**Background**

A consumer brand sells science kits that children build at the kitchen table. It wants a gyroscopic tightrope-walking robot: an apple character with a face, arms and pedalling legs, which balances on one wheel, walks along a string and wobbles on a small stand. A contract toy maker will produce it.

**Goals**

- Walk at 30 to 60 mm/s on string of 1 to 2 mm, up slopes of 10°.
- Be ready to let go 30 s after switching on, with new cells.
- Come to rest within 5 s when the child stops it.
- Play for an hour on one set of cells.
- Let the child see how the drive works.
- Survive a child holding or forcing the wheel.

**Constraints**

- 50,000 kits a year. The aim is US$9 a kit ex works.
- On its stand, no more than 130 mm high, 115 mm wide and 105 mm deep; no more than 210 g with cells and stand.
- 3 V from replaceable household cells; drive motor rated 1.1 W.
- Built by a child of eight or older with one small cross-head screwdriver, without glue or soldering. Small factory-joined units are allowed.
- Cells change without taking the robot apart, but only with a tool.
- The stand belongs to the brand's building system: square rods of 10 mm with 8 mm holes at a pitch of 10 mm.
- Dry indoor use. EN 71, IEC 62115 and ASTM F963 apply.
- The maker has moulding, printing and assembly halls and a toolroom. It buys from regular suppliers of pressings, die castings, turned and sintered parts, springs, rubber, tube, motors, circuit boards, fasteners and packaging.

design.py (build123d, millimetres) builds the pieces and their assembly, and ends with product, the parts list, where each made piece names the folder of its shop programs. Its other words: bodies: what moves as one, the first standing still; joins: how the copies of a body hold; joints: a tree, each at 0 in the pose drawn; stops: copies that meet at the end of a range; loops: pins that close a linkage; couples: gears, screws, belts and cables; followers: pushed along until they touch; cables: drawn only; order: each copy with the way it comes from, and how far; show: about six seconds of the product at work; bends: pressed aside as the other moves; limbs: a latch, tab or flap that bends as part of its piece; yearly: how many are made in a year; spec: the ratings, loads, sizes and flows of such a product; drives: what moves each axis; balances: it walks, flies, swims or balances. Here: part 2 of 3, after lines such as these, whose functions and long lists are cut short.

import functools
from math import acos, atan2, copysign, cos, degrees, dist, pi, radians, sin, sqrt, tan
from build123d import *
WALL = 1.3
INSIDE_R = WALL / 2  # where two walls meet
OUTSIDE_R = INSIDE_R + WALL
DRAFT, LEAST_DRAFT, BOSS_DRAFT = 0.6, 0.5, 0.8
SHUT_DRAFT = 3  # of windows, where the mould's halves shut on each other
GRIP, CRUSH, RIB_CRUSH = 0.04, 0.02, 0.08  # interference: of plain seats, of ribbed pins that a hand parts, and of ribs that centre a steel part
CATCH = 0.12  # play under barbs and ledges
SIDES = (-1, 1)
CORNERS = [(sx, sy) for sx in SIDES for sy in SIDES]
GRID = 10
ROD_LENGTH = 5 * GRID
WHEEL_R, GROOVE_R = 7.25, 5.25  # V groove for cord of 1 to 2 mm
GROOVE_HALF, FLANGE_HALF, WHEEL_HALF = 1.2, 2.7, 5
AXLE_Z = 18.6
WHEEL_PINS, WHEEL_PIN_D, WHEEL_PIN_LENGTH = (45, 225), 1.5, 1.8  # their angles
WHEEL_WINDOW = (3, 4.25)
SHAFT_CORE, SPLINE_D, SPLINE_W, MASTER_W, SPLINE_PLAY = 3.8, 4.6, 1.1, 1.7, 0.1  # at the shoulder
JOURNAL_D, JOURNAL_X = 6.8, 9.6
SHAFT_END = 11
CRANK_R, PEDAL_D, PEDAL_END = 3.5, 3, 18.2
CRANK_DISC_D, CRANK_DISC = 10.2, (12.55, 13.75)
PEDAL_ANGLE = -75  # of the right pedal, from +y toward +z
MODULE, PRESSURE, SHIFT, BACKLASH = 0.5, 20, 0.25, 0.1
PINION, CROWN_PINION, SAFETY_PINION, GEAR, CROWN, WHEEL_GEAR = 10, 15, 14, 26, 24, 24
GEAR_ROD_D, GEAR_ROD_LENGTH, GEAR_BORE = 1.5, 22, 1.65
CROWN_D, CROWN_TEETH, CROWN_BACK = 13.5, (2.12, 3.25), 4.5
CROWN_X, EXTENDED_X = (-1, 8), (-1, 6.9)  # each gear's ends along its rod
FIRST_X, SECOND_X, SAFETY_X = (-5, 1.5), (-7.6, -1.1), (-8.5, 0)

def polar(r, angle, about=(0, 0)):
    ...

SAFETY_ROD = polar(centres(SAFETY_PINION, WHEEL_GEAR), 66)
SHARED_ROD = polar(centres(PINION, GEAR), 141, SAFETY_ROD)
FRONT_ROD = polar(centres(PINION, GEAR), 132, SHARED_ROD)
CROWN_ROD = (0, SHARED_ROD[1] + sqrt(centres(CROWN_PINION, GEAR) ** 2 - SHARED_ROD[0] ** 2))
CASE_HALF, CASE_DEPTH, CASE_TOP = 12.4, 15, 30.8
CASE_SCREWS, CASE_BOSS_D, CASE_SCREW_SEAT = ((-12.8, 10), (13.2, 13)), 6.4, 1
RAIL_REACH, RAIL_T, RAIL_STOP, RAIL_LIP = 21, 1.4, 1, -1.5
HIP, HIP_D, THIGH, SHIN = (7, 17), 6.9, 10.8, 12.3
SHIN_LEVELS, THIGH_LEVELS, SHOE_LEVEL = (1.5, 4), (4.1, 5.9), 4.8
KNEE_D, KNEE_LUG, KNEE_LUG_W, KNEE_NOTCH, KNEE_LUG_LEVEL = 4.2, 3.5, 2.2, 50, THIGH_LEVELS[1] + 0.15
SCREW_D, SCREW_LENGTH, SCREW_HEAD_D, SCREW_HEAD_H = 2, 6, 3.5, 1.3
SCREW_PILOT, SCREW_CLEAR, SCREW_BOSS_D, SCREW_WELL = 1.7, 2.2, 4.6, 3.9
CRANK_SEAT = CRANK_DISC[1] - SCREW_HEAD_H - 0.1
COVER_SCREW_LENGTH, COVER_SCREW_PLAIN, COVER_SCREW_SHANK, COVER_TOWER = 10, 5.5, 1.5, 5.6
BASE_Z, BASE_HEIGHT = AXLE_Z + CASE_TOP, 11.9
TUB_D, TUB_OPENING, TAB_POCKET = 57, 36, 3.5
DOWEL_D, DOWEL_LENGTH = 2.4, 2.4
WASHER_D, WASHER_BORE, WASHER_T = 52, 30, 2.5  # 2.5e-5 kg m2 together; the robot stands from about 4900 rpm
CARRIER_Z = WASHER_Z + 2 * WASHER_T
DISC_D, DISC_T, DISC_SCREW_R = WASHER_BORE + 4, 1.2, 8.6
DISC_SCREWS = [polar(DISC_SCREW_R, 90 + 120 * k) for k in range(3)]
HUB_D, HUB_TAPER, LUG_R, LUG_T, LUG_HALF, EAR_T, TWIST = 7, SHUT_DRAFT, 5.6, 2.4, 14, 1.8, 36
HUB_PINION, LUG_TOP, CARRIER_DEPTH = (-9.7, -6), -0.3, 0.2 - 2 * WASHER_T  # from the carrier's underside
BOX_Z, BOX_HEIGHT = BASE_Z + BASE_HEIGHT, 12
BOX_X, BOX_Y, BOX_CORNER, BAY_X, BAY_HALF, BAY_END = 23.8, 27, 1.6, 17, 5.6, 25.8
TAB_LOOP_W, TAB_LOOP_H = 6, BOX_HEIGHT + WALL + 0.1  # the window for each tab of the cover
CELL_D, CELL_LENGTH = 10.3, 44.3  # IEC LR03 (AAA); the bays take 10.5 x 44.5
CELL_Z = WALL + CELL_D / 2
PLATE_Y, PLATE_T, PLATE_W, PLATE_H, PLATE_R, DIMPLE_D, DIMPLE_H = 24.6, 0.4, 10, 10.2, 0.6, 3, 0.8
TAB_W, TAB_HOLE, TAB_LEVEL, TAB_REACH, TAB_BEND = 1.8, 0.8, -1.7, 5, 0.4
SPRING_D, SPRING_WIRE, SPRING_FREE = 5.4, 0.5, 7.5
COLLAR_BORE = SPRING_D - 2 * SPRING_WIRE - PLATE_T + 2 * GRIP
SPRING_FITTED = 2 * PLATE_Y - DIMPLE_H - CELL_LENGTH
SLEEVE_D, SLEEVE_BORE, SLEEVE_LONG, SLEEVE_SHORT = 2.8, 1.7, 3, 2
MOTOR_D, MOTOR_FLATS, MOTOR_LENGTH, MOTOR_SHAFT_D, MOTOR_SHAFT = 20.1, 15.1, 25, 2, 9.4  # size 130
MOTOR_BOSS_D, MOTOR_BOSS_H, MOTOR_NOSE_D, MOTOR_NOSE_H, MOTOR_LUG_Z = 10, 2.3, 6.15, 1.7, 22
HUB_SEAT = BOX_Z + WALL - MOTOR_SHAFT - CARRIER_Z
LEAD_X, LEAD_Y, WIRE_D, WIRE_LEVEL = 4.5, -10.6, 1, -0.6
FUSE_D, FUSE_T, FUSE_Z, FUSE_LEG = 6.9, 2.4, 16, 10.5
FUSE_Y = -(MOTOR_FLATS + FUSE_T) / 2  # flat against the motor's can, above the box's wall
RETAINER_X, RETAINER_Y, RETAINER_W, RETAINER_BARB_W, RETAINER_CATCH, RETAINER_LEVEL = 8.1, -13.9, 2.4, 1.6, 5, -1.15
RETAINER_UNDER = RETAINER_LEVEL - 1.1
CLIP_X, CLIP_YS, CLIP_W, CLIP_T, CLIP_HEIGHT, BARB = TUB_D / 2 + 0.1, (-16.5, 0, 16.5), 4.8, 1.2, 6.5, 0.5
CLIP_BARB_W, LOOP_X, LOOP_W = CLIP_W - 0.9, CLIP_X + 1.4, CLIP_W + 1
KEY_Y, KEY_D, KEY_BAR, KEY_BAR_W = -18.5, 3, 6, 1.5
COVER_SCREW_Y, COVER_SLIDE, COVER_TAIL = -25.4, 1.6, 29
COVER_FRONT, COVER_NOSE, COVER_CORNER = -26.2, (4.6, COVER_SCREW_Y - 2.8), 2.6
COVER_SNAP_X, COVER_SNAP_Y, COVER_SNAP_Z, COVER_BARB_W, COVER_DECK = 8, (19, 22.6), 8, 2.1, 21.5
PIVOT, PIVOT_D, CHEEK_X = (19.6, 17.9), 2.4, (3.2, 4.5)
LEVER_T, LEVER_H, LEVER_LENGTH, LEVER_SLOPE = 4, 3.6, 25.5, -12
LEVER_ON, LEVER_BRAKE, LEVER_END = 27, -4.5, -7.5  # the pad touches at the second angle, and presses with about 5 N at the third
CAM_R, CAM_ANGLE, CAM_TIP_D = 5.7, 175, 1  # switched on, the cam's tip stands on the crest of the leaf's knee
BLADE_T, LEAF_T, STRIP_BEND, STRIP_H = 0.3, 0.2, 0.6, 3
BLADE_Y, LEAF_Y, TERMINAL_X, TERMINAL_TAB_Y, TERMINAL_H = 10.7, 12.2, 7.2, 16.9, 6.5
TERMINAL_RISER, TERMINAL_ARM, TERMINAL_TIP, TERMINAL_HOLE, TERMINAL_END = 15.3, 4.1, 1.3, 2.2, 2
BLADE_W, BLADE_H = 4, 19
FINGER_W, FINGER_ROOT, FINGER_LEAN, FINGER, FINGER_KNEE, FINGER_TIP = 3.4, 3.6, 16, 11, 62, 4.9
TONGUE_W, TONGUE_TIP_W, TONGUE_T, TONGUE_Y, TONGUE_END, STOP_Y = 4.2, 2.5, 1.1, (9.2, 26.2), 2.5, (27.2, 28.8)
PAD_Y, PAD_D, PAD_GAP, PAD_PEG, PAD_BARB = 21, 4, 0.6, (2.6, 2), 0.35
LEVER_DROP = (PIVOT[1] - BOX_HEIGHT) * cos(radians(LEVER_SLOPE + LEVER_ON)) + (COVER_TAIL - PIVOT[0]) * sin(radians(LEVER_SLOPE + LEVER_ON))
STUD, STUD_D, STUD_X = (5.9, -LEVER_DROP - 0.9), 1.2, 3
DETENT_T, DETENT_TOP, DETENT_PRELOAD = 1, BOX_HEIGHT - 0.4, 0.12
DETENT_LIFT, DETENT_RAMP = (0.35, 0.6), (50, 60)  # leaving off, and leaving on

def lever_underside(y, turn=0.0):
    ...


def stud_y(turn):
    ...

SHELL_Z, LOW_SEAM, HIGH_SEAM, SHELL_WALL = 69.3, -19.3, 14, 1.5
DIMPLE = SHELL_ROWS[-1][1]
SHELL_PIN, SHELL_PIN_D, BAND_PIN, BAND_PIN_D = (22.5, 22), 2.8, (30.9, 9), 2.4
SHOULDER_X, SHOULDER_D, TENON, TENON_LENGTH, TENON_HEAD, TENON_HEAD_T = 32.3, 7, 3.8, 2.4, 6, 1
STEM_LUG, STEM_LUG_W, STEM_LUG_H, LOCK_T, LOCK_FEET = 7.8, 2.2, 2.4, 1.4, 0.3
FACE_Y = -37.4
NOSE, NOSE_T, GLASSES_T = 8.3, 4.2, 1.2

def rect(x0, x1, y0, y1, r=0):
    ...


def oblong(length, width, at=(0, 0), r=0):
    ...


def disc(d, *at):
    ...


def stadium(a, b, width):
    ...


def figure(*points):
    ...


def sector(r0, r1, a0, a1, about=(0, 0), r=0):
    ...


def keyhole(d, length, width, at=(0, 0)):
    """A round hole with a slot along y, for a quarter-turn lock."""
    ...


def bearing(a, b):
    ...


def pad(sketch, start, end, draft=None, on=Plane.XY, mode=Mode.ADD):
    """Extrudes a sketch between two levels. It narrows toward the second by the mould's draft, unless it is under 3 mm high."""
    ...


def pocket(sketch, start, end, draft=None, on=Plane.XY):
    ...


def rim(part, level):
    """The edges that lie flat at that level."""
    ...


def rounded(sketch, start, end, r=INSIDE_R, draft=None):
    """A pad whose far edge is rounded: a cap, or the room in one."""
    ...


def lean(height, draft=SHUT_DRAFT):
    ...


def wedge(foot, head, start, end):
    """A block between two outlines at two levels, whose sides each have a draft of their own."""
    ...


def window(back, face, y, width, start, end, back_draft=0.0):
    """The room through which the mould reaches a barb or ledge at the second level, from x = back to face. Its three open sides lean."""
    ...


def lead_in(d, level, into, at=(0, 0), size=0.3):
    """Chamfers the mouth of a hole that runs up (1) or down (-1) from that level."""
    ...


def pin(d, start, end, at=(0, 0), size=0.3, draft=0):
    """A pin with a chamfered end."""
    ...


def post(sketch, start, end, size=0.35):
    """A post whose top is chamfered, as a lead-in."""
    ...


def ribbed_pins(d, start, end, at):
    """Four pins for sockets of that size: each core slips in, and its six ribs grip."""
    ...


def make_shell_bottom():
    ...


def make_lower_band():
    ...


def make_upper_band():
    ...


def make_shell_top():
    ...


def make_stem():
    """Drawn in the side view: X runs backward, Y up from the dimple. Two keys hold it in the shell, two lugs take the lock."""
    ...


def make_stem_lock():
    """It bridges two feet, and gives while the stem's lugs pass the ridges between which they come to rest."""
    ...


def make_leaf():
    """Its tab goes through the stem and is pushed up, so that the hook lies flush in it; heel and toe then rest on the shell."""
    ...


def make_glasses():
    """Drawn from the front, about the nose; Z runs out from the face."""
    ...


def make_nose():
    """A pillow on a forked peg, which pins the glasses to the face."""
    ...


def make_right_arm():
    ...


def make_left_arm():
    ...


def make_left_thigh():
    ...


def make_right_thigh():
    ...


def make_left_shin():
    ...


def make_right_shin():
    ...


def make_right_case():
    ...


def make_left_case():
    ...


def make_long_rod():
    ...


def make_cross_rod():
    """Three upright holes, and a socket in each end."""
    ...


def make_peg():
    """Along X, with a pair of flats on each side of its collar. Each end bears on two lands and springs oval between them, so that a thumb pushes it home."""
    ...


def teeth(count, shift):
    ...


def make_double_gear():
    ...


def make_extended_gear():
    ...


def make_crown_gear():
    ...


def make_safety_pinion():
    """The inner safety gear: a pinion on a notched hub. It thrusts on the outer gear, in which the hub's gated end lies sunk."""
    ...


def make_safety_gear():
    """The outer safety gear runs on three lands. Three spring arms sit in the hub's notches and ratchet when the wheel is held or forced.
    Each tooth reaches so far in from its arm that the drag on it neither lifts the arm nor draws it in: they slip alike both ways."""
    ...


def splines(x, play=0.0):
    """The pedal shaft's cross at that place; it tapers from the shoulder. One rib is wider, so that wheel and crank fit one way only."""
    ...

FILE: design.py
def wheel_half(side, ring):
    """Two pins of the left half are pressed into the right one."""
    with BuildPart() as p:
        with BuildSketch(Plane.XZ):
            add(figure(*((r, side * z) for r, z in ((0, 0), (GROOVE_R, 0), (GROOVE_R, 0.3), (WHEEL_R, GROOVE_HALF), (WHEEL_R, FLANGE_HALF - 0.4),
                                                     (WHEEL_R - 0.4, FLANGE_HALF), (0, FLANGE_HALF)))))
        revolve(axis=Axis.Z)
        pad(ring, side * FLANGE_HALF, side * WHEEL_HALF)
        pocket(splines((side - 1) * WHEEL_HALF, SPLINE_PLAY), 0, side * WHEEL_HALF, LEAST_DRAFT)
        for turn in range(45, 360, 90):  # the windows over the pins are blind
            start, end = (WHEEL_HALF, WHEEL_PIN_LENGTH + 1.1) if turn in WHEEL_PINS else (0, WHEEL_HALF)
            pocket(sector(*WHEEL_WINDOW, turn - 27, turn + 27), side * start, side * end)
        for turn in WHEEL_PINS:
            at = polar(sum(WHEEL_WINDOW) / 2, turn)
            if side > 0:
                pin(WHEEL_PIN_D + GRIP, 0, -WHEEL_PIN_LENGTH, at)
            else:
                pocket(disc(WHEEL_PIN_D, at), 0, -WHEEL_PIN_LENGTH - 0.2)
    return p.part


def make_toothed_wheel():
    return wheel_half(-1, teeth(WHEEL_GEAR, -SHIFT))


def make_plain_wheel():
    return wheel_half(1, disc(2 * WHEEL_R - 2))


def crank(side):
    """Journal, crank disc and pedal peg; the two pegs stand half a turn apart, and the discs take the end thrust."""
    pad(disc(JOURNAL_D), side * CRANK_DISC[0], side * JOURNAL_X, 0)
    pad(disc(CRANK_DISC_D), side * CRANK_DISC[0], side * CRANK_DISC[1])
    pin(PEDAL_D, side * CRANK_DISC[1], side * PEDAL_END, (-side * CRANK_R, 0))


def make_pedal_shaft():
    """A round neck passes the safety gear, and ends in the wheel's shoulder."""
    with BuildPart() as p:
        crank(-1)
        pad(disc(SPLINE_D + 0.1), -JOURNAL_X, -WHEEL_HALF, LEAST_DRAFT)
        pad(splines(-WHEEL_HALF), -WHEEL_HALF, SHAFT_END, LEAST_DRAFT)
        with BuildSketch(Plane.XZ):  # lead-in
            add(figure((1.5, SHAFT_END), (2.8, SHAFT_END), (2.8, SHAFT_END - 1.3)))
        revolve(axis=Axis.Z, mode=Mode.SUBTRACT)
        pocket(disc(SCREW_HEAD_D), -CRANK_DISC[1], -JOURNAL_X - WALL, 1)
        pocket(disc(2), -JOURNAL_X - WALL, -WHEEL_HALF - WALL, 1)
        pocket(disc(SCREW_PILOT), SHAFT_END, SHAFT_END - SCREW_LENGTH, 0)
    return p.part


def make_pedal_crank():
    """The screw draws its sleeve against the wheel, and the wheel against the shaft's shoulder."""
    with BuildPart() as p:
        crank(1)
        pad(disc(JOURNAL_D - 0.4), JOURNAL_X, WHEEL_HALF)
        pocket(splines(WHEEL_HALF, SPLINE_PLAY), WHEEL_HALF, SHAFT_END + 0.1, LEAST_DRAFT)
        lead_in(SHAFT_CORE - 0.2, WHEEL_HALF, 1)
        pocket(disc(SCREW_CLEAR), SHAFT_END, CRANK_DISC[1])
        pocket(disc(SCREW_WELL), CRANK_DISC[1], CRANK_SEAT)
    return p.part


# Flywheel: levels from the carrier's underside, which lies on the washers

def make_motor_hub():
    """The motor's pinion on a cone, with three lugs under and three ears over the carrier. The motor's knurled shaft is pressed in up to a shoulder."""
    top = DISC_T + EAR_T
    with BuildPart() as p:
        pad(teeth(PINION, SHIFT), *HUB_PINION, 0)
        pad(disc(HUB_D), LUG_TOP, HUB_PINION[1], HUB_TAPER)
        pad(disc(HUB_D), LUG_TOP, top, 0)
        for k in range(3):
            pad(sector(3, LUG_R, 120 * k - LUG_HALF, 120 * k + LUG_HALF), LUG_TOP - LUG_T, LUG_TOP)
            pad(sector(3, LUG_R + 0.5, 120 * k + 58, 120 * k + 92), DISC_T, top)
        pocket(disc(MOTOR_SHAFT_D - GRIP), top, HUB_SEAT, 0)
        pocket(disc(MOTOR_SHAFT_D - 0.4), HUB_SEAT, HUB_PINION[0], 0)
        lead_in(MOTOR_SHAFT_D - GRIP, top, -1)
    return p.part


def hub_seat():
    """The carrier's bore: straight in the plate, and a cone in the jaws."""
    with BuildPart() as p:
        pad(disc(HUB_D - CRUSH), DISC_T, LUG_TOP)
        pad(disc(HUB_D - GRIP), LUG_TOP, CARRIER_DEPTH, HUB_TAPER)
    return p.part


def make_flywheel_carrier():
    """As it is twisted home, three ramps ride onto the hub's lugs and draw three jaws tight on its cone, so that it runs true."""
    depth, cam, ring = CARRIER_DEPTH, LUG_TOP - GRIP, WASHER_BORE / 2 - INSIDE_R - 0.1  # the ring's root radius stays inside the washers' bore
    with BuildPart() as ribs:  # six straight crush ribs centre both washers
        pin(WASHER_BORE + RIB_CRUSH, 0, depth)
        for k in range(6):
            pocket(sector(ring - 1, WASHER_BORE, 60 * k + 2, 60 * k + 58), 0, depth, 0)
        pocket(disc(2 * ring - WALL), 0, depth, 0)
    with BuildPart() as p:
        pad(disc(DISC_D), 0, DISC_T)
        pad(disc(2 * ring), 0, depth, BOSS_DRAFT)
        fillet(rim(p, 0).sort_by(SortBy.RADIUS)[0], INSIDE_R)
        add(rounded(disc(2 * (ring - WALL)), depth, 0), mode=Mode.SUBTRACT)
        add(ribs.part)
        pad(disc(SCREW_BOSS_D, *DISC_SCREWS), 0, depth)
        for k in range(3):
            pad(Rot(Z=90 + 120 * k) * rect(DISC_SCREW_R, ring - WALL / 2, -0.6, 0.6), 0, depth)
            pad(sector(3, LUG_R - 0.6, 120 * k + TWIST + LUG_HALF + 4, 120 * (k + 1) - LUG_HALF - 0.5), 0, depth)  # each jaw is also a lug's stop
            pad(figure((-1.5, 0), (-1.5, cam), (0.2, cam), (1.3, 0)), HUB_D / 2 + 0.2, LUG_R + 0.2, on=Plane.YZ.rotated((0, 0, 120 * k)))
            pocket(sector(3, LUG_R + 0.2, 120 * k + TWIST - LUG_HALF - 2, 120 * k + TWIST + LUG_HALF + 2), 0, DISC_T)
        add(hub_seat(), mode=Mode.SUBTRACT)
        pocket(disc(SCREW_PILOT + 0.08, *DISC_SCREWS), depth, DISC_T, 1)
    return p.part


def make_flywheel_guard():
    """It clamps the washers; its three fingers stand behind the hub's lugs, so that the carrier can't twist back. Its hole clears the crown gear."""
    hole = CROWN_BACK + 0.2
    with BuildPart() as p:
        pad(disc(DISC_D), 0, -DISC_T)
        chamfer(rim(p, -DISC_T), 0.3)
        for k in range(3):
            pad(sector(hole + 0.1, LUG_R + 0.5, 120 * k + LUG_HALF + 0.5, 120 * k + LUG_HALF + 30), 0, 2 * WASHER_T + LUG_TOP - 0.2)
        pocket(disc(2 * hole), 0, -DISC_T)
        pocket(disc(SCREW_CLEAR, *DISC_SCREWS), 0, -DISC_T)
    return p.part


def make_flywheel_washer():
    with BuildPart() as p:
        with BuildSketch():
            Circle(WASHER_D / 2)
            Circle(WASHER_BORE / 2, mode=Mode.SUBTRACT)
        extrude(amount=WASHER_T)
    return p.part


# Chassis

def tab_pockets():
    """Room in the base's rim for the plates' tabs, with their sleeves and wires."""
    with BuildPart() as p:
        for sx, sy in CORNERS:
            pad(rect(sx * (BAY_X - 2.2), sx * (BAY_X + 2.2), sy * 13, sy * 26), BASE_HEIGHT, BASE_HEIGHT - TAB_POCKET, SHUT_DRAFT)
    return p.part


def make_base():
    """The tub round the flywheel. Rails under it take the gear case, whose halves clamp two stops; six hooks click into the battery box."""
    top, flange, lip, seat = BASE_HEIGHT, BASE_HEIGHT - WALL, RAIL_LIP, SHELL_Z + LOW_SEAM + SHELL_WALL - BASE_Z
    with BuildPart() as deck:  # the flange, with its root radius
        pad(disc(TUB_D), top, 0, 1)
        pad(disc(2 * TUB_D), top, flange)
        fillet(rim(deck, flange).sort_by(SortBy.RADIUS)[0], INSIDE_R)
        pad(oblong(2 * CLIP_X, 2 * SHELL_PIN[1] + 6, r=2), top, flange - WALL, 1, mode=Mode.INTERSECT)
    with BuildPart() as p:
        add(rounded(disc(TUB_D), top, 0, OUTSIDE_R, 1))
        add(deck.part)
        for sx, sy in CORNERS:
            at = sx * SHELL_PIN[0], sy * SHELL_PIN[1]
            pad(stadium(at, (at[0] - 2 * sx, at[1] - 2 * sy), SHELL_PIN_D + 2 * WALL), flange, seat, 1)
        add(rounded(disc(TUB_D - 2 * WALL), top, WALL), mode=Mode.SUBTRACT)
        pocket(disc(TUB_OPENING), 0, WALL)
        add(tab_pockets(), mode=Mode.SUBTRACT)
        for sx, sy in CORNERS:
            at = sx * SHELL_PIN[0], sy * SHELL_PIN[1]
            pocket(disc(SHELL_PIN_D, at), seat, seat + 2.9)
            lead_in(SHELL_PIN_D, seat, 1, at)
            pocket(disc(DOWEL_D, at), top, top - DOWEL_LENGTH)  # for the box's dowels
            pocket(disc(DOWEL_D - 0.1, at), top - DOWEL_LENGTH, seat + 2.9 + WALL, 1.5)
            lead_in(DOWEL_D, top, -1, at)
            pad(rect(sx * 4, sx * 10, sy * (RAIL_REACH - 2.4), sy * (RAIL_REACH + 1.4)), 0, lip - WALL, 0)
            pocket(rect(sx * 4, sx * 10, sy * (RAIL_REACH - 2.4), sy * (RAIL_REACH + 0.1)), lip, WALL, 0)
        for s in SIDES:
            pad(rect(-RAIL_STOP - CRUSH / 2, RAIL_STOP + CRUSH / 2, s * (RAIL_REACH - 2.3), s * (RAIL_REACH + 1.4)), 0, lip)
            for y in CLIP_YS:
                catch = top + CLIP_HEIGHT + CATCH
                pad(rect(s * (CLIP_X - CLIP_T), s * CLIP_X, y - CLIP_W / 2, y + CLIP_W / 2), top, catch + 1.6, LEAST_DRAFT)
                barb = [(CLIP_X - 0.5, catch), (CLIP_X + BARB + 0.1, catch), (CLIP_X + BARB + 0.1, catch + 0.3), (CLIP_X - 0.2, catch + 1.6), (CLIP_X - 0.5, catch + 1.6)]
                pad(figure(*((s * x, z) for x, z in barb)), -y - CLIP_BARB_W / 2, -y + CLIP_BARB_W / 2, 0, Plane.XZ)
    return p.part


def box_tray():
    """The floor, with two cell bays, three rooms between them for key, motor and switch, and a loop for each of the base's hooks."""
    middle, flat, corner = 2 * BAY_X - BOX_X + 0.1, MOTOR_FLATS / 2 + 0.2, INSIDE_R + 0.15
    rooms = [oblong(2 * middle, 2 * flat, r=corner)]
    for s in SIDES:
        rooms += [oblong(2 * BAY_HALF, 2 * BAY_END, (s * BAY_X, 0), corner), rect(-middle, middle, s * (flat + WALL - 0.2), s * 2 * BOX_Y, corner)]
    with BuildPart() as p:
        pad(oblong(2 * BOX_X, 2 * BOX_Y, r=BOX_CORNER), 0, BOX_HEIGHT, LEAST_DRAFT)
        pad(disc(TUB_D), 0, WALL)
        for s in SIDES:
            for y in CLIP_YS:
                pad(rect(s * BAY_X, s * LOOP_X, y - LOOP_W / 2 - WALL, y + LOOP_W / 2 + WALL, BOX_CORNER), 0, CLIP_HEIGHT, LEAST_DRAFT)
        lines = p.edges().filter_by(GeomType.LINE).filter_by(lambda e: abs(e.center().Y) < BOX_Y - 2 * BOX_CORNER)
        roots = lines.filter_by_position(Axis.Z, 2 * WALL, CLIP_HEIGHT - 1).filter_by_position(Axis.X, -BOX_X, BOX_X)
        fillet(roots + rim(p, WALL).filter_by(GeomType.LINE), INSIDE_R)
        add([rounded(room, BOX_HEIGHT, WALL, draft=LEAST_DRAFT) for room in rooms], mode=Mode.SUBTRACT)
    return p.part


def bay_ends(s):
    """A slot for a contact plate at each end of one bay, and a loop for the cover's tab."""
    x = s * BAY_X
    for end in SIDES:
        add(post(rect(x - 2.8, x + 2.8, end * (PLATE_Y + PLATE_T), end * (BAY_END + 0.7)), WALL, BOX_HEIGHT - 3, 0.5))
        for way in SIDES:
            pad(rect(x + way * 4, x + way * (BAY_HALF + 0.4), end * (PLATE_Y - 1.3), end * PLATE_Y), WALL, BOX_HEIGHT - 0.5, LEAST_DRAFT)
        pocket(rect(x - TAB_W / 2 - 0.4, x + TAB_W / 2 + 0.4, end * (PLATE_Y - 0.8), end * (PLATE_Y + PLATE_T)), 0, WALL)
    head = TAB_LOOP_W / 2 + WALL
    foot = head + lean(BOX_HEIGHT)
    add(wedge(rect(x - foot, x + foot, BOX_Y - 0.5, BOX_Y + 2.2), rect(x - head, x + head, BOX_Y - 0.5, BOX_Y + 2.1), 0, BOX_HEIGHT))
    pad(rect(x - head, x + head, BOX_Y + 0.1, BOX_Y + 2.1), BOX_HEIGHT, TAB_LOOP_H + WALL)


def box_openings():
    """What is cored from under the box: the key's tower, the loops for cover and base, and the room under the two ledges."""
    bay_wall, (near, far), half, flare = 2 * BAY_X - BOX_X, COVER_SNAP_Y, TAB_LOOP_W / 2, lean(TAB_LOOP_H)
    with BuildPart() as p:
        pad(disc(KEY_BAR + 0.9, (0, KEY_Y)), 0, BOX_HEIGHT - WALL)
        for s in SIDES:
            x = s * BAY_X
            add(wedge(rect(x - half - flare, x + half + flare, BOX_Y - 0.25, BOX_Y + 3 + flare), rect(x - half, x + half, BOX_Y - 0.13, BOX_Y + 3), 0, TAB_LOOP_H))
            add(window(s * (bay_wall - 0.1), s * COVER_SNAP_X, (near + far) / 2, far - near, 0, COVER_SNAP_Z + CATCH, DRAFT))
            for y in CLIP_YS:
                pad(rect(s * (BOX_X - 0.15), s * (CLIP_X + 0.15), y - LOOP_W / 2, y + LOOP_W / 2, INSIDE_R + 0.05), 0, CLIP_HEIGHT, LEAST_DRAFT)
    return p.part


def detent(s):
    """The section of a spring finger at its foot: a ramp for the lever's stud at off, a land, and a ramp that presses it to its stop at on."""
    (first, second), (front, back) = DETENT_LIFT, (1 / tan(radians(angle)) for angle in DETENT_RAMP)
    off, on = stud_y(0) + STUD_D / 2, stud_y(LEVER_ON) - STUD_D / 2 + DETENT_PRELOAD * back
    outline = [(0.2, off - 0.2 * front), (-first, off + first * front), (-second, on - second * back), (0.1, on + 0.1 * back),
               (DETENT_T - second, on + 0.1 * back), (DETENT_T - first, off - 0.2 * front)]
    with BuildSketch() as section:
        add(figure(*[(s * (STUD_X + x), y) for x, y in outline][::-s]))
        offset(amount=0.07, kind=Kind.INTERSECTION)  # what the draft takes off up to the stud
    return section.sketch


def motor_rib(s, face):
    """A crush rib with a lead-in, seen from its side, for a face of the motor's can."""
    crest, top = face - RIB_CRUSH / 2, BOX_HEIGHT - 0.5
    return figure(*((s * u, z) for u, z in ((crest, WALL), (face + 0.5, WALL), (face + 0.5, top), (face + 0.3, top), (crest, top - 1.5))))

def make_battery_box():
    bay_wall, flat, through = 2 * BAY_X - BOX_X, MOTOR_FLATS / 2 + 0.1, WALL + INSIDE_R
    with BuildPart() as p:
        add(box_tray())
        for s in SIDES:
            bay_ends(s)
        # Six ribs grip and centre the motor's can, and two dowels locate the box on the base
        for s in SIDES:
            pad(motor_rib(s, MOTOR_D / 2), -0.3, 0.3, on=Plane.XZ)
            for x in (-4.5, 4.5):
                pad(motor_rib(s, MOTOR_FLATS / 2), x - 0.3, x + 0.3, on=Plane.YZ)
        add(ribbed_pins(DOWEL_D, 0, 0.2 - DOWEL_LENGTH, SHELL_PIN)[::3])
        # Motor opening, tower for the key and boss for the cover's screw
        pad(disc(16.6), 0, -1)
        pocket(disc(14), -1, WALL)
        pad(disc(KEY_BAR + 3.4, (0, KEY_Y)), WALL, BOX_HEIGHT)
        pad(disc(SCREW_BOSS_D, (0, COVER_SCREW_Y)), 0, BOX_HEIGHT)
        pad(rect(-1.4, 1.4, COVER_SCREW_Y, KEY_Y), WALL, BOX_HEIGHT)
        pocket(keyhole(KEY_D + 0.2, KEY_BAR + 0.3, KEY_BAR_W + 0.2, (0, KEY_Y)), BOX_HEIGHT, BOX_HEIGHT - WALL)
        pocket(disc(SCREW_PILOT, (0, COVER_SCREW_Y)), BOX_HEIGHT, BOX_HEIGHT - SCREW_LENGTH, 0)
        # Brake tongue: a thin spring with a stiff end, on which a post stands under the lever. Behind it, the block that stops the lever
        half, tip, stop = TONGUE_W / 2, TONGUE_TIP_W / 2, lever_underside(STOP_Y[1], LEVER_END)
        pad(rect(-BAY_X + 4, BAY_X - 4, BOX_Y - 1, STOP_Y[0] + 0.5), 0, WALL)
        pocket(rect(-CHEEK_X[0], CHEEK_X[0], TONGUE_Y[0], STOP_Y[0] + 0.5), 0, through)
        pad(rect(-half, half, TONGUE_Y[0] - 1, PAD_Y), 0, TONGUE_T)
        pad(rect(-half, half, PAD_Y - 2.4, PAD_Y + 2.4), 0, TONGUE_END)
        pad(rect(-tip, tip, PAD_Y, TONGUE_Y[1]), 0, TONGUE_END)
        pad(rect(-tip, tip, TONGUE_Y[1] - WALL, TONGUE_Y[1]), TONGUE_END, lever_underside(TONGUE_Y[1]) - 0.05, 1)
        pocket(oblong(PAD_PEG[1] + 0.1, PAD_PEG[0] + 0.1, (0, PAD_Y)), 0, TONGUE_END)
        pad(rect(-BAY_X + 4, BAY_X - 4, *STOP_Y), 0, WALL)
        pad(rect(-LEVER_T / 2, LEVER_T / 2, *STOP_Y), WALL, stop)
        for s, y, t in ((-1, BLADE_Y, BLADE_T), (1, LEAF_Y, LEAF_T)):
            pad(rect(s * (STUD_X + 2.2), s * (BAY_X - 4), *STOP_Y), WALL, BOX_HEIGHT - 4)
            pad(detent(s), 0, DETENT_TOP, LEAST_DRAFT)
            # Cheeks for the lever's pegs, and ledges for the motor cover's snaps
            pad(rect(s * CHEEK_X[0], s * CHEEK_X[1], PIVOT[0] - 3, PIVOT[0] + 3), WALL, PIVOT[1] + 1.8, LEAST_DRAFT)
            pad(rect(s * (COVER_SNAP_X + 0.1), s * (bay_wall + 0.5), COVER_SNAP_Y[0] + 0.1, COVER_SNAP_Y[1] - 0.1), COVER_SNAP_Z + CATCH, COVER_SNAP_Z + 1.8)
            pad(rect(s * (bay_wall - 0.3), s * (bay_wall + 0.5), COVER_SNAP_Y[0] - 1.1, COVER_SNAP_Y[1] + 1.1), WALL, COVER_SNAP_Z + 1.8)
            # Three posts make each terminal's L-shaped groove
            add(post(rect(s * (TERMINAL_X - 1.8), s * (TERMINAL_X - t), y + t, y + t + 1.3, STRIP_BEND), WALL, WALL + STRIP_H - 0.2))
            add(post(rect(s * CHEEK_X[0], s * CHEEK_X[1], flat + 0.5, y), WALL, WALL + STRIP_H + 0.3))
            add(post(rect(s * TERMINAL_X, s * (bay_wall + 0.5), TERMINAL_RISER - 1.1, TERMINAL_RISER), WALL, WALL + STRIP_H + 0.3))
            # A window and a post for each hook of the wire retainer
            pocket(rect(s * (RETAINER_X - 1.7), s * (RETAINER_X + 0.05), RETAINER_Y - RETAINER_W / 2 - 0.1, RETAINER_Y + RETAINER_W / 2 + 0.1), 0, WALL)
            pad(rect(s * (RETAINER_X + 0.05), s * (bay_wall + 0.5), RETAINER_Y - RETAINER_BARB_W / 2, RETAINER_Y + RETAINER_BARB_W / 2), WALL, RETAINER_CATCH - CATCH)
            # Holes for the wires, and their grooves under the floor
            for x, y, groove in ((LEAD_X, LEAD_Y, 9), (TERMINAL_X - t / 2, TERMINAL_TAB_Y, 11.2)):
                pocket(stadium((s * x, y), (s * (x + 2.2), y), WIRE_D + 0.6), 0, through)
                for way in SIDES:
                    pad(rect(s * groove, s * (groove + 2), y + way * (WIRE_D / 2 + 0.05), y + way * (WIRE_D / 2 + 1.05)), 0, RETAINER_LEVEL)
        pocket(stadium(PIVOT, (PIVOT[0], PIVOT[1] + 4), PIVOT_D + 0.15), -CHEEK_X[1] - 0.5, CHEEK_X[1] + 0.5, 0, Plane.YZ)
        add(box_openings(), mode=Mode.SUBTRACT)
    return p.part


def make_brake_pad():
    """Drawn from the side, with Y up from the tongue's underside. Its forked peg clicks in, so that a worn pad can be changed."""
    length, half, catch = BOX_Z - CARRIER_Z - PAD_GAP, PAD_PEG[0] / 2, TONGUE_END + CATCH
    with BuildPart() as p:
        pad(disc(PAD_D), 0, length, 0, Plane.XZ)
        fillet(p.edges().filter_by(GeomType.CIRCLE).sort_by(Axis.Y)[0], 0.4)
        for s in SIDES:
            prong = [(0, 0), (half, 0), (half, catch), (half + PAD_BARB, catch), (half + PAD_BARB, catch + 0.2), (half - 0.1, catch + 1.1), (0, catch + 1.1)]
            pad(figure(*((s * x, y) for x, y in prong)), -PAD_PEG[1] / 2, PAD_PEG[1] / 2)
        pocket(stadium((0, 1.8 - length), (0, 2 * catch), 0.9), -PAD_D / 2, PAD_D / 2, 0)
    return p.part


def retainer_windows():
    return [window(s * RETAINER_X, s * (RETAINER_X + BARB + 0.6), RETAINER_Y, RETAINER_BARB_W, RETAINER_UNDER, RETAINER_CATCH) for s in SIDES]


def make_wire_retainer():
    x, catch, under = RETAINER_X, RETAINER_CATCH, RETAINER_UNDER
    with BuildPart() as p:
        pad(rect(-12, 12, RETAINER_Y - 2.6, LEAD_Y + 1.8, 1.2), RETAINER_LEVEL, under)
        for s in SIDES:
            hook = [(x - 1.1, under), (x, under), (x, catch + 1.3), (x - 0.1, catch + 1.5), (x - 1.1, catch + 1.5)]
            barb = [(x, catch), (x + BARB, catch), (x + BARB, catch + 0.3), (x, catch + 1.3)]
            for outline, width in ((hook, RETAINER_W), (barb, RETAINER_BARB_W)):
                pad(figure(*((s * u, z) for u, z in outline)), -RETAINER_Y - width / 2, -RETAINER_Y + width / 2, 0, Plane.XZ)
        add(retainer_windows(), mode=Mode.SUBTRACT)
    return p.part


def make_motor_cover():
    """A cap that the key draws down on the motor. Its tail shuts the lever's pegs and the terminals in, and snaps under the box's ledges."""
    top, deck, front, back = WALL + MOTOR_LENGTH - CRUSH, COVER_DECK, LEAD_Y - 1.8, MOTOR_FLATS / 2 + 0.25
    side, outer, snap = MOTOR_D / 2 + 0.25, COVER_SNAP_X, sum(COVER_SNAP_Y) / 2
    with BuildPart() as p:
        add(rounded(rect(-side - WALL, side + WALL, front - WALL, back + WALL, OUTSIDE_R + 0.25), BOX_HEIGHT, top + WALL, OUTSIDE_R))
        pad(oblong(MOTOR_BOSS_D + 3, MOTOR_BOSS_D + 3, r=1.5), top + WALL, top + MOTOR_BOSS_H + WALL)
        pad(rect(-4.6, 4.6, KEY_Y - 4.2, front - 0.5, 1), BOX_HEIGHT, BOX_HEIGHT + WALL)
        pad(rect(-outer, outer, back + 0.5, COVER_SNAP_Y[1]), deck, deck + WALL)
        pad(rect(-outer, outer, back + 0.5, back + WALL + 0.3), deck, BOX_HEIGHT)
        for s in SIDES:
            pad(figure((back + 0.5, deck + 1), (COVER_SNAP_Y[0], deck + 1), (back + 0.5, top)), s * 4, s * (4 + WALL), on=Plane.YZ)
            pad(rect(s * (outer - 1.35), s * outer, back + WALL + 0.1, COVER_SNAP_Y[0] - WALL), deck, WALL + TERMINAL_H, LEAST_DRAFT)
            pad(rect(s * CHEEK_X[0], s * CHEEK_X[1], PIVOT[0] - 1.15, PIVOT[0] + 1.15), deck, PIVOT[1] + PIVOT_D / 2 + 0.08)
            pad(rect(s * (outer - WALL), s * outer, *COVER_SNAP_Y), deck, COVER_SNAP_Z - 1.6, LEAST_DRAFT)
            barb = [(outer - 0.5, 0), (outer + BARB + 0.1, 0), (outer + BARB + 0.1, -0.3), (outer - 0.2, -1.6), (outer - 0.5, -1.6)]
            pad(figure(*((s * x, COVER_SNAP_Z + z) for x, z in barb)), -snap - COVER_BARB_W / 2, -snap + COVER_BARB_W / 2, 0, Plane.XZ)
        add(rounded(rect(-side, side, front, back, INSIDE_R + 0.25), BOX_HEIGHT, top), mode=Mode.SUBTRACT)
        pocket(disc(MOTOR_BOSS_D + 0.05), top, top + MOTOR_BOSS_H + 0.15)
        lead_in(MOTOR_BOSS_D + 0.05, top, 1)
        pocket(disc(3), top, top + 5)
        pocket(keyhole(KEY_D + 0.2, KEY_BAR + 0.3, KEY_BAR_W + 0.2, (0, KEY_Y)), BOX_HEIGHT, BOX_HEIGHT + WALL)
    return p.part


def make_cover_key():
    """Drawn from the front, as locked; Y runs up from the motor cover's lug. The battery cover's tower keeps the long wing from turning back."""
    grip, up = 2 * WALL - GRIP, Plane(origin=(0, 0, 0), x_dir=(1, 0, 0), z_dir=(0, 1, 0))
    with BuildPart() as p:
        pad(disc(KEY_D), 0, -grip - WALL, 0, up)
        pad(disc(KEY_D + 2.6), 0, WALL, 0, up)
        pad(rect(-KEY_BAR / 2, KEY_BAR / 2, -grip - WALL, -grip, 0.3), -KEY_BAR_W / 2, KEY_BAR_W / 2)
        pad(rect(-5.4, 4, 0.8, 6.5, 1.5), -KEY_BAR_W / 2, KEY_BAR_W / 2)
    return p.part


def make_battery_cover():
    """The lip in its tower keeps the screw captive; its ribbed tail stops the switch lever. Slid forward, it lifts out through the upper band."""
    opening, screw_at, back = MOTOR_D / 2 + 1.9, (0, COVER_SCREW_Y), COVER_SNAP_Y[1] + COVER_SLIDE + 0.2
    with BuildPart() as p:
        with BuildSketch():
            add(rect(-BOX_X, BOX_X, COVER_FRONT, BOX_Y, COVER_CORNER))
            add(rect(-COVER_NOSE[0], COVER_NOSE[0], COVER_NOSE[1], 0, 1.5))
            for s in SIDES:
                add(oblong(5.8, 2 * (COVER_SLIDE - 0.15), (s * BAY_X, BOX_Y), 0.6))
            add(rect(-opening, opening, back, COVER_TAIL, 1))
            add(rect(-opening, opening, KEY_Y - 4.5, back, 1.5), mode=Mode.SUBTRACT)
        extrude(amount=WALL)
        pad(rect(-opening - 2, opening + 2, back + 0.1, back + 1.6, 0.5), WALL, WALL + 3.7)
        pad(disc(SCREW_BOSS_D, screw_at), WALL, COVER_TOWER, BOSS_DRAFT)
        pocket(disc(SCREW_CLEAR + 0.2, screw_at), 0, COVER_TOWER - 1, BOSS_DRAFT)
        pocket(disc(SCREW_D - 0.25, screw_at), COVER_TOWER - 1, COVER_TOWER)
        for s in SIDES:
            pad(rect(s * (BAY_X - 0.6), s * (BAY_X + 0.6), -20, 20, 0.5), WALL, WALL + 1.2)
    return p.part


def make_switch_lever():
    """Drawn in the side view about its pegs, with X along the bar. The cam's tip works the leaf, the bar's underside the brake tongue."""
    top, bottom, cam = -LEVER_DROP, -LEVER_DROP - LEVER_H, CAM_ANGLE - LEVER_SLOPE
    tip = polar(CAM_R, cam)
    with BuildPart() as p:
        with BuildSketch(Plane.XY.offset(-LEVER_T / 2)):
            Circle(2.4)
            add(disc(CAM_TIP_D, tip))
            add(figure(polar(1.3, cam + 90), polar(1.3, cam - 90), polar(CAM_TIP_D / 2, cam - 90, tip), polar(CAM_TIP_D / 2, cam + 90, tip)))
            add(figure((-1.6, 0), (1.9, 0), (1.9, top + 1), (2.9, top), (LEVER_LENGTH, top), (LEVER_LENGTH, bottom), (1.2, bottom), (-1.6, top - 0.8)))
        extrude(amount=LEVER_T)
        for s in SIDES:
            pad(disc(4.2), 0, s * (CHEEK_X[0] - 0.1), 0)
            pin(PIVOT_D, 0, s * (CHEEK_X[1] + 0.4))
            pad(disc(STUD_D + 0.3, STUD), s * LEVER_T / 2, s * STUD_X, degrees(atan2(0.15, STUD_X - LEVER_T / 2)))
            pad(disc(LEVER_H + 0.4, (LEVER_LENGTH, (top + bottom) / 2)), 0, s * 4, 1)
    return p.part


# Contacts

def strip(points, thickness, radius):
    """The section of a strip that is bent along a line through these points."""
    with BuildSketch() as s:
        with BuildLine():
            FilletPolyline(*points, radius=radius + thickness / 2)
        trace(line_width=thickness)
    return s.sketch


def battery_plate(plus, bent=True):
    """About the cell's axis; Y runs up, Z toward the cell. The plus plate has a dimple, the minus plate a collar for the spring."""
    floor, level, middle = -CELL_D / 2, TAB_LEVEL - CELL_Z, -PLATE_T / 2
    straight = level - TAB_REACH - PLATE_T / 2 + (2 - pi / 2) * (TAB_BEND + PLATE_T / 2)
    with BuildPart() as p:
        pad(rect(-PLATE_W / 2, PLATE_W / 2, floor, floor + PLATE_H, PLATE_R), -PLATE_T, 0)
        if plus:
            for mode, z in ((Mode.ADD, 0), (Mode.SUBTRACT, -PLATE_T)):
                with Locations((0, 0, z + DIMPLE_H / 2)):
                    Cone(DIMPLE_D / 2 + DIMPLE_H, DIMPLE_D / 2, DIMPLE_H, mode=mode)
        else:
            pad(disc(COLLAR_BORE + PLATE_T), 0, DIMPLE_H)
            pocket(disc(COLLAR_BORE), -PLATE_T, DIMPLE_H)
        if bent:
            pad(strip([(floor, middle), (level, middle), (level, TAB_REACH)], PLATE_T, TAB_BEND), -TAB_W / 2, TAB_W / 2, on=Plane.YZ)
            pocket(disc(TAB_HOLE, (0, TAB_REACH - 1)), -level - 1, -level + 1, on=Plane.XZ)
        else:
            pad(rect(-TAB_W / 2, TAB_W / 2, straight, floor), -PLATE_T, 0)
            pocket(disc(TAB_HOLE, (0, straight + 1)), -PLATE_T, 0)
    return p.part


def make_plus_plate():
    return battery_plate(plus=True)


def make_minus_plate():
    return battery_plate(plus=False)


def make_battery_spring():
    with BuildPart() as p:
        pad(disc(SPRING_D), 0, SPRING_FITTED, 0)
        pocket(disc(SPRING_D - 2 * SPRING_WIRE), 0, SPRING_FITTED, 0)
    return p.part


def terminal_foot(side, y, t):
    """The L that stands in the box's groove, with the tab for the wire."""
    x, tab, riser = side * (TERMINAL_X - t / 2), TERMINAL_TAB_Y - y, TERMINAL_RISER - y
    pad(strip([(-side * TERMINAL_END, t / 2), (x, t / 2), (x, riser)], t, STRIP_BEND), 0, STRIP_H, 0)
    pad(figure(*terminal_arm(y)), x - t / 2, x + t / 2, on=Plane.YZ)
    pocket(disc(TAB_HOLE, (tab, TERMINAL_HOLE)), x - 1, x + 1, on=Plane.YZ)


def terminal_arm(y):
    near, far, riser = TERMINAL_TAB_Y - y - TAB_W / 2, TERMINAL_TAB_Y - y + TAB_W / 2, TERMINAL_RISER - y
    return [(riser, 0), (riser, TERMINAL_ARM), (near, TERMINAL_ARM), (near, TERMINAL_TIP), (far, TERMINAL_TIP), (far, TERMINAL_H),
            (riser - 2, TERMINAL_H), (riser - 2, STRIP_H)]


def make_switch_blade():  # the positive terminal
    with BuildPart() as p:
        terminal_foot(-1, BLADE_Y, BLADE_T)
        pad(rect(-BLADE_W / 2, BLADE_W / 2, 0, BLADE_T), STRIP_H, BLADE_H, 0)
    return p.part


def make_switch_leaf():  # the negative terminal
    root = (LEAF_T / 2, FINGER_ROOT)
    knee = polar(FINGER, 90 - FINGER_LEAN, root)
    with BuildPart() as p:
        terminal_foot(1, LEAF_Y, LEAF_T)
        line = [(LEAF_T / 2, STRIP_H), root, knee, polar(FINGER_TIP, 90 - FINGER_LEAN + FINGER_KNEE, knee)]
        pad(strip(line, LEAF_T, STRIP_BEND), -FINGER_W / 2, FINGER_W / 2, 0, Plane.YZ)
    return p.part


def sleeve(length):
    with BuildPart() as p:
        pad(disc(SLEEVE_D), 0, length, 0)
        pocket(disc(SLEEVE_BORE), 0, length, 0)
    return p.part


def make_long_sleeve():
    return sleeve(SLEEVE_LONG)


def make_short_sleeve():
    return sleeve(SLEEVE_SHORT)


# Bought parts

def make_motor_can():
    """Size 130; the shaft points down from the face at z = 0."""
    with BuildPart() as p:
        with BuildSketch():
            Circle(MOTOR_D / 2)
            Rectangle(MOTOR_D, MOTOR_FLATS, mode=Mode.INTERSECT)
        extrude(amount=MOTOR_LENGTH)
        fillet(rim(p, 0) + rim(p, MOTOR_LENGTH), 0.7)
        pad(disc(MOTOR_NOSE_D), 0, -MOTOR_NOSE_H)
        pad(disc(MOTOR_BOSS_D), MOTOR_LENGTH, MOTOR_LENGTH + MOTOR_BOSS_H)
        for s in SIDES:
            pad(rect(s * LEAD_X - 0.9, s * LEAD_X + 0.9, LEAD_Y - 0.8, 0), MOTOR_LUG_Z, MOTOR_LUG_Z + 0.3)
        pocket(disc(MOTOR_SHAFT_D + 0.05), -2, MOTOR_LENGTH + MOTOR_BOSS_H, 0)
    return p.part


def make_motor_rotor():
    with BuildPart() as p:
        pin(MOTOR_SHAFT_D, MOTOR_LENGTH + MOTOR_BOSS_H, -MOTOR_SHAFT, size=0.2)
    return p.part


def make_fuse():
    """A PTC disc that feels the heat of the motor's can; one leg goes up to the motor's lug, the other forward and down to the black lead."""
    with BuildPart() as p:
        pad(disc(FUSE_D), -FUSE_T / 2, FUSE_T / 2)
        fillet(p.edges().filter_by(GeomType.CIRCLE), 0.9)
        pad(disc(0.5), 0, FUSE_Z - WALL - MOTOR_LUG_Z, 0, Plane.XZ)
        pad(strip([(0, 0), (0, FUSE_Y - LEAD_Y), (-FUSE_LEG, FUSE_Y - LEAD_Y)], 0.5, 0.3), -0.25, 0.25, 0, Plane.YZ)
        pad(disc(1.6), FUSE_Z - WALL - MOTOR_LUG_Z + 0.6, FUSE_Z - WALL - MOTOR_LUG_Z, 0, Plane.XZ)
    return p.part


def make_cell():
    with BuildPart() as p:
        pad(disc(CELL_D), 0, CELL_LENGTH - 1.2, 0)
        chamfer(p.edges().filter_by(GeomType.CIRCLE), 0.4)
        pad(disc(3.7), CELL_LENGTH - 1.2, CELL_LENGTH)
    return p.part


def make_gear_rod():
    with BuildPart() as p:
        for s in SIDES:
            pin(GEAR_ROD_D, 0, s * GEAR_ROD_LENGTH / 2, size=0.2)
    return p.part


def screw(length, plain=0.0):
    with BuildPart() as p:
        pad(disc(SCREW_HEAD_D), 0, SCREW_HEAD_H)
        fillet(rim(p, SCREW_HEAD_H), 0.5)
        if plain:
            pad(disc(COVER_SCREW_SHANK), 0, -plain, 0)
        pin(SCREW_D, -plain, -length, size=0.4)
        for size in ((1.9, 0.45), (0.45, 1.9)):
            pocket(oblong(*size), SCREW_HEAD_H, 0.3)
    return p.part


def make_screw():
    return screw(SCREW_LENGTH)


def make_cover_screw():
    return screw(COVER_SCREW_LENGTH, COVER_SCREW_PLAIN)


# Places

def across(at=(0, 0), x=0.0, turn=0.0):
    """A place in the side view: (y, z) from the axle, with the piece's Z along the axle."""
    return Pos(x, at[0], AXLE_Z + at[1]) * Plane.YZ.location * Rot(Z=turn)


def point(at, x=0.0):
    return [x, at[0], AXLE_Z + at[1]]


def meshed(at, turn, count, to, other):
    """The turn of the gear at `to`, with `other` teeth, that meshes with the gear at `at`."""
    line = bearing(at, to)
    return line + 180 - 180 / other - (turn - line) * count / other


def leg(side):
    """Pedal and knee; the knee bends forward."""
    pedal = polar(-side * CRANK_R, PEDAL_ANGLE)
    reach = dist(HIP, pedal)
    return pedal, polar(THIGH, bearing(HIP, pedal) - degrees(acos((THIGH ** 2 + reach ** 2 - SHIN ** 2) / (2 * THIGH * reach))), HIP)


def in_box(x, y, z):
    return [x, y, BOX_Z + z]


def wire(colour, side, start, run, end):
    """Down from a terminal through the floor, along a groove under it, and on to a battery plate's tab."""
    x, y, _ = start
    way = copysign(1, end)
    return {"d": WIRE_D, "finish": colour + " plastic", "through": [
        ["chassis", in_box(*start), [0, 0, -1]],
        ["chassis", in_box(x, y, WIRE_LEVEL + 3.1), [0, 0, -1]],
        ["chassis", in_box(x + side * 3.1, y, WIRE_LEVEL), [side, 0, 0]],
        ["chassis", in_box(side * run, y, WIRE_LEVEL), [side, 0, 0]],
        ["chassis", in_box(side * BAY_X, end, TAB_LEVEL + 0.5), [0, way, 0]]]}


SAFETY_TURN = meshed((0, 0), PEDAL_ANGLE, WHEEL_GEAR, SAFETY_ROD, SAFETY_PINION)
SECOND_TURN = meshed(SAFETY_ROD, SAFETY_TURN, GEAR, SHARED_ROD, PINION)
FIRST_TURN = meshed(SHARED_ROD, SECOND_TURN, GEAR, FRONT_ROD, PINION)
EXTENDED_TURN = meshed(FRONT_ROD, FIRST_TURN, GEAR, SHARED_ROD, PINION)
CROWN_TURN = meshed(SHARED_ROD, EXTENDED_TURN, GEAR, CROWN_ROD, CROWN_PINION)
FLYWHEEL_TURN = (90 - 180 / CROWN - CROWN_TURN) * CROWN / PINION % (360 / PINION)
BLADE_TAB_X, LEAF_TAB_X = BLADE_T / 2 - TERMINAL_X, TERMINAL_X - LEAF_T / 2
RODS = (CROWN_ROD, FRONT_ROD, SHARED_ROD, SAFETY_ROD)
(RIGHT_PEDAL, RIGHT_KNEE), (LEFT_PEDAL, LEFT_KNEE) = leg(-1), leg(1)

if __name__ == "__main__":
    shell, box, crown = Pos(Z=SHELL_Z), Pos(Z=BOX_Z), Pos(Z=SHELL_Z + DIMPLE)
    flywheel = Pos(Z=CARRIER_Z) * Rot(Z=FLYWHEEL_TURN)
    facing = {-1: Plane.XZ.location, 1: Rot(Z=180) * Plane.XZ.location}  # Y up, and Z along -y or +y
    long_rod, peg, double_gear, gear_rod, small_screw = make_long_rod(), make_peg(), make_double_gear(), make_gear_rod(), make_screw()
    washer, plus_plate, minus_plate, spring, cell = make_flywheel_washer(), make_plus_plate(), make_minus_plate(), make_battery_spring(), make_cell()
    long_sleeve, short_sleeve = make_long_sleeve(), make_short_sleeve()
    assembly = Compound(children=[
        Location((0, 0, GRID / 2), (0, 0, -90)) * make_cross_rod(),  # Cross rod-1
        *[Location((0, s * 3 * GRID, GRID / 2), (90, 0, 0)) * long_rod for s in SIDES],  # Long rod
        *[Location((0, s * ROD_LENGTH / 2, GRID / 2), (0, 0, 90)) * peg for s in SIDES],  # Peg
        *[Location((0, s * GRID, GRID), (90, 0, 90)) * peg for s in SIDES],  # Peg
        box * make_battery_box(),  # Battery box-1
        box * Pos(Y=PAD_Y) * Plane.YZ.location * make_brake_pad(),  # Brake pad-1
        box * Pos(Z=WALL) * make_motor_can(),  # Motor can-1
        box * Pos(Z=WALL) * make_motor_rotor(),  # Motor rotor-1
        box * Pos(-LEAD_X, FUSE_Y, FUSE_Z) * facing[-1] * make_fuse(),  # Fuse-1
        *[box * Pos(s * BAY_X, -s * PLATE_Y, CELL_Z) * facing[s] * plus_plate for s in SIDES],  # Plus plate
        *[box * Pos(s * BAY_X, s * PLATE_Y, CELL_Z) * facing[-s] * minus_plate for s in SIDES],  # Minus plate
        *[box * Pos(s * BAY_X, s * PLATE_Y, CELL_Z) * facing[-s] * spring for s in SIDES],  # Battery spring
        *[box * Pos(s * BAY_X, s * (PLATE_Y - SPRING_FITTED), CELL_Z) * facing[-s] * cell for s in SIDES],  # Cell
        *[box * Pos(sx * BAY_X, sy * (PLATE_Y - TAB_REACH), TAB_LEVEL) * facing[sy] * long_sleeve for sx, sy in CORNERS],  # Long sleeve
        box * Pos(0, BLADE_Y, WALL) * make_switch_blade(),  # Switch blade-1
        box * Pos(0, LEAF_Y, WALL) * make_switch_leaf(),  # Switch leaf-1
        *[box * Pos(x, TERMINAL_TAB_Y, WALL + TERMINAL_TIP) * short_sleeve for x in (BLADE_TAB_X, LEAF_TAB_X)],  # Short sleeve
        box * make_wire_retainer(),  # Wire retainer-1
        box * Pos(0, *PIVOT) * Plane.YZ.location * Rot(Z=LEVER_SLOPE) * make_switch_lever(),  # Switch lever-1
        box * make_motor_cover(),  # Motor cover-1
        box * Pos(0, KEY_Y, BOX_HEIGHT + WALL) * facing[-1] * make_cover_key(),  # Cover key-1
        box * Pos(Z=BOX_HEIGHT) * make_battery_cover(),  # Battery cover-1
        box * Pos(0, COVER_SCREW_Y, BOX_HEIGHT + COVER_TOWER) * make_cover_screw(),  # Cover screw-1
        flywheel * make_motor_hub(),  # Motor hub-1
        flywheel * make_flywheel_carrier(),  # Flywheel carrier-1
        *[flywheel * Pos(Z=-k * WASHER_T) * washer for k in (1, 2)],  # Flywheel washer
        flywheel * Pos(Z=-2 * WASHER_T) * make_flywheel_guard(),  # Flywheel guard-1
        *[flywheel * Location((*at, -2 * WASHER_T - DISC_T), (180, 0, 0)) * small_screw for at in DISC_SCREWS],  # Screw
        Pos(Z=BASE_Z) * make_base(),  # Base-1
        across() * make_right_case(),  # Right case-1
        across() * make_left_case(),  # Left case-1
        *[across(at, CASE_SCREW_SEAT) * small_screw for at in CASE_SCREWS],  # Screw
        *[across(at) * gear_rod for at in RODS],  # Gear rod
        across(CROWN_ROD, CROWN_X[0], CROWN_TURN) * make_crown_gear(),  # Crown gear-1
        across(SHARED_ROD, EXTENDED_X[0], EXTENDED_TURN) * make_extended_gear(),  # Extended gear-1
        across(FRONT_ROD, FIRST_X[0], FIRST_TURN) * double_gear,  # Double gear-1
        across(SHARED_ROD, SECOND_X[0], SECOND_TURN) * double_gear,  # Double gear-2
        across(SAFETY_ROD, SAFETY_X[0], SAFETY_TURN) * make_safety_gear(),  # Safety gear-1
        across(SAFETY_ROD, SAFETY_X[0], SAFETY_TURN) * make_safety_pinion(),  # Safety pinion-1
        across(turn=PEDAL_ANGLE) * make_toothed_wheel(),  # Toothed wheel-1
        across(turn=PEDAL_ANGLE) * make_plain_wheel(),  # Plain wheel-1
        across(turn=PEDAL_ANGLE) * make_pedal_shaft(),  # Pedal shaft-1
        across(turn=PEDAL_ANGLE) * make_pedal_crank(),  # Pedal crank-1
        across(x=CRANK_SEAT) * small_screw,  # Screw-6
        across(HIP, -CASE_HALF, bearing(HIP, RIGHT_KNEE)) * make_right_thigh(),  # Right thigh-1
        across(HIP, CASE_HALF, bearing(HIP, LEFT_KNEE)) * make_left_thigh(),  # Left thigh-1
        across(RIGHT_KNEE, -CASE_HALF, bearing(RIGHT_KNEE, RIGHT_PEDAL)) * make_right_shin(),  # Right shin-1
        across(LEFT_KNEE, CASE_HALF, bearing(LEFT_KNEE, LEFT_PEDAL)) * make_left_shin(),  # Left shin-1
        shell * make_shell_bottom(),  # Shell bottom-1
        shell * make_lower_band(),  # Lower band-1
        shell * make_upper_band(),  # Upper band-1
        shell * make_shell_top(),  # Shell top-1
        shell * Pos(-SHOULDER_X, 0, LOW_SEAM) * facing[-1] * make_right_arm(),  # Right arm-1
        shell * Pos(SHOULDER_X, 0, LOW_SEAM) * facing[-1] * make_left_arm(),  # Left arm-1
        shell * Pos(Y=FACE_Y) * facing[-1] * make_glasses(),  # Glasses-1
        shell * Pos(Y=FACE_Y - GLASSES_T) * make_nose(),  # Nose-1
        crown * Plane.YZ.location * make_stem(),  # Stem-1
        crown * make_leaf(),  # Leaf-1
        crown * Pos(Z=-SHELL_WALL - LOCK_FEET) * make_stem_lock(),  # Stem lock-1
    ])


def made(material, finish, *names, **words):
    return {name: {"folder": name.lower().replace(" ", "_"), "material": material, "finish": finish, **words} for name in names}


def tapping(name, length, plain=0):
    return {"bought": name, "material": "steel", "finish": "nickel", "threads": [{"male": True, "d": SCREW_D, "pitch": -0.6, "from": [0, 0, -plain], "to": [0, 0, -length]}]}


def hinge(name, on, moves, at, **words):
    return {"name": name, "type": "hinge", "on": on, "moves": moves, "at": at, "axis": ACROSS, **words}


def put(names, way=None, travel=30, **words):
    return {"put": names.split(", "), **({"from": way, "travel": travel} if way else {}), **words}


def quarter_turn(y=0, angle=90):
    return {"at": [0, y, 0], "axis": UP, "angle": angle}


def knee_lock(side, knee, pedal):
    """The turn that brings the shin's lug to the thigh's notch."""
    bend = (bearing(knee, pedal) - bearing(HIP, knee)) % 360
    return {"at": point(knee, side * CASE_HALF), "axis": ACROSS, "angle": -bend - KNEE_NOTCH}


def detent_limb(name, side):
    xs, root = sorted((side * (TONGUE_W / 2 + 0.15), side * (STUD_X + 1.2))), WALL + 0.2
    return {"name": name, "of": "Battery box-1", "box": [[xs[0], stud_y(0), root], [xs[1], stud_y(LEVER_ON), BOX_HEIGHT]],
            "at": in_box(side * STUD_X, (stud_y(0) + stud_y(LEVER_ON)) / 2, root), "axis": [0, side, 0], "range": [0, 4.5]}


UP, DOWN, ACROSS, RIGHT, FRONT, BACK = [0, 0, 1], [0, 0, -1], [1, 0, 0], [-1, 0, 0], [0, -1, 0], [0, 1, 0]

MOTOR = "brushed DC motor, size 130, 3 V 1.1 W, 12300 rpm, knurled 2 mm shaft"
MOTOR_RPM, MOTOR_RATED, MOTOR_STALL, TRAIN_EFFICIENCY = 9700, 0.00074, 0.0035, 0.5  # speed with the flywheel, on new cells; torques in N m
CLUTCH_HOLDS, CLUTCH_SLIPS = 0.012, 0.03  # at the wheel
KNEE_X = CASE_HALF + THIGH_LEVELS[0]

product = {
    "name": "Gyroscopic tightrope-walking apple robot",
    "yearly": 50000,
    "balances": True,
    "pieces": {
        **made("ABS", "#b2d613 plastic", "Lower band", "Upper band", "Shell top", "Right arm", "Left arm", "Right thigh", "Left thigh",
               "Right shin", "Left shin", "Leaf", "Stem lock", "Nose"),
        **made("ABS", "#5e2a1c plastic", "Battery box", "Battery cover", "Motor cover", "Stem"),
        **made("PC", "#5e2a1c plastic", "Base"),
        **made("PC", "clear", "Shell bottom", "Right case", "Left case", "Glasses", "Switch lever", "Flywheel carrier", "Flywheel guard", "Cover key", "Wire retainer"),
        **made("acetal (POM)", "#a9a9a9 plastic", "Motor hub", "Crown gear", "Extended gear", "Double gear", "Safety gear", "Safety pinion", "Toothed wheel",
               "Plain wheel", "Pedal shaft", "Pedal crank", "Brake pad"),
        **made("ABS", "#f5b520 plastic", "Long rod"),
        **made("ABS", "#c01828 plastic", "Cross rod"),
        **made("ABS", "#151515 plastic", "Peg"),
        **made("steel DC01", "nickel", "Flywheel washer"),
        **made("steel DC01", "nickel", "Plus plate", "Minus plate", set=True),
        **made("spring steel", "nickel", "Battery spring"),
        **made("phosphor bronze", "nickel", "Switch blade", "Switch leaf", flexible=True),
        **made("silicone", "clear", "Long sleeve", "Short sleeve"),
        "Motor can": {"bought": MOTOR, "material": "steel", "finish": "zinc steel", "grams": 16},
        "Motor rotor": {"bought": MOTOR, "material": "steel", "finish": "steel", "grams": 1},
        "Fuse": {"bought": "PTC resettable fuse, 0.75 A hold, 1.3 A trip, 16 V", "finish": "#e8a820 plastic", "grams": 0.2},
        "Cell": {"bought": "CELL AAA", "material": "steel", "finish": "#2b2b2b paint", "grams": 11.5},
        "Gear rod": {"bought": "steel shaft 1.5 x 22, ground and chamfered", "material": "steel", "finish": "steel"},
        "Screw": tapping("pan head tapping screw for plastics 2 x 6, head 3.5, cross recess PH0", SCREW_LENGTH),
        "Cover screw": tapping("pan head tapping screw for plastics 2 x 10, head 3.5, half threaded, captive, cross recess PH0", COVER_SCREW_LENGTH, COVER_SCREW_PLAIN),
    },
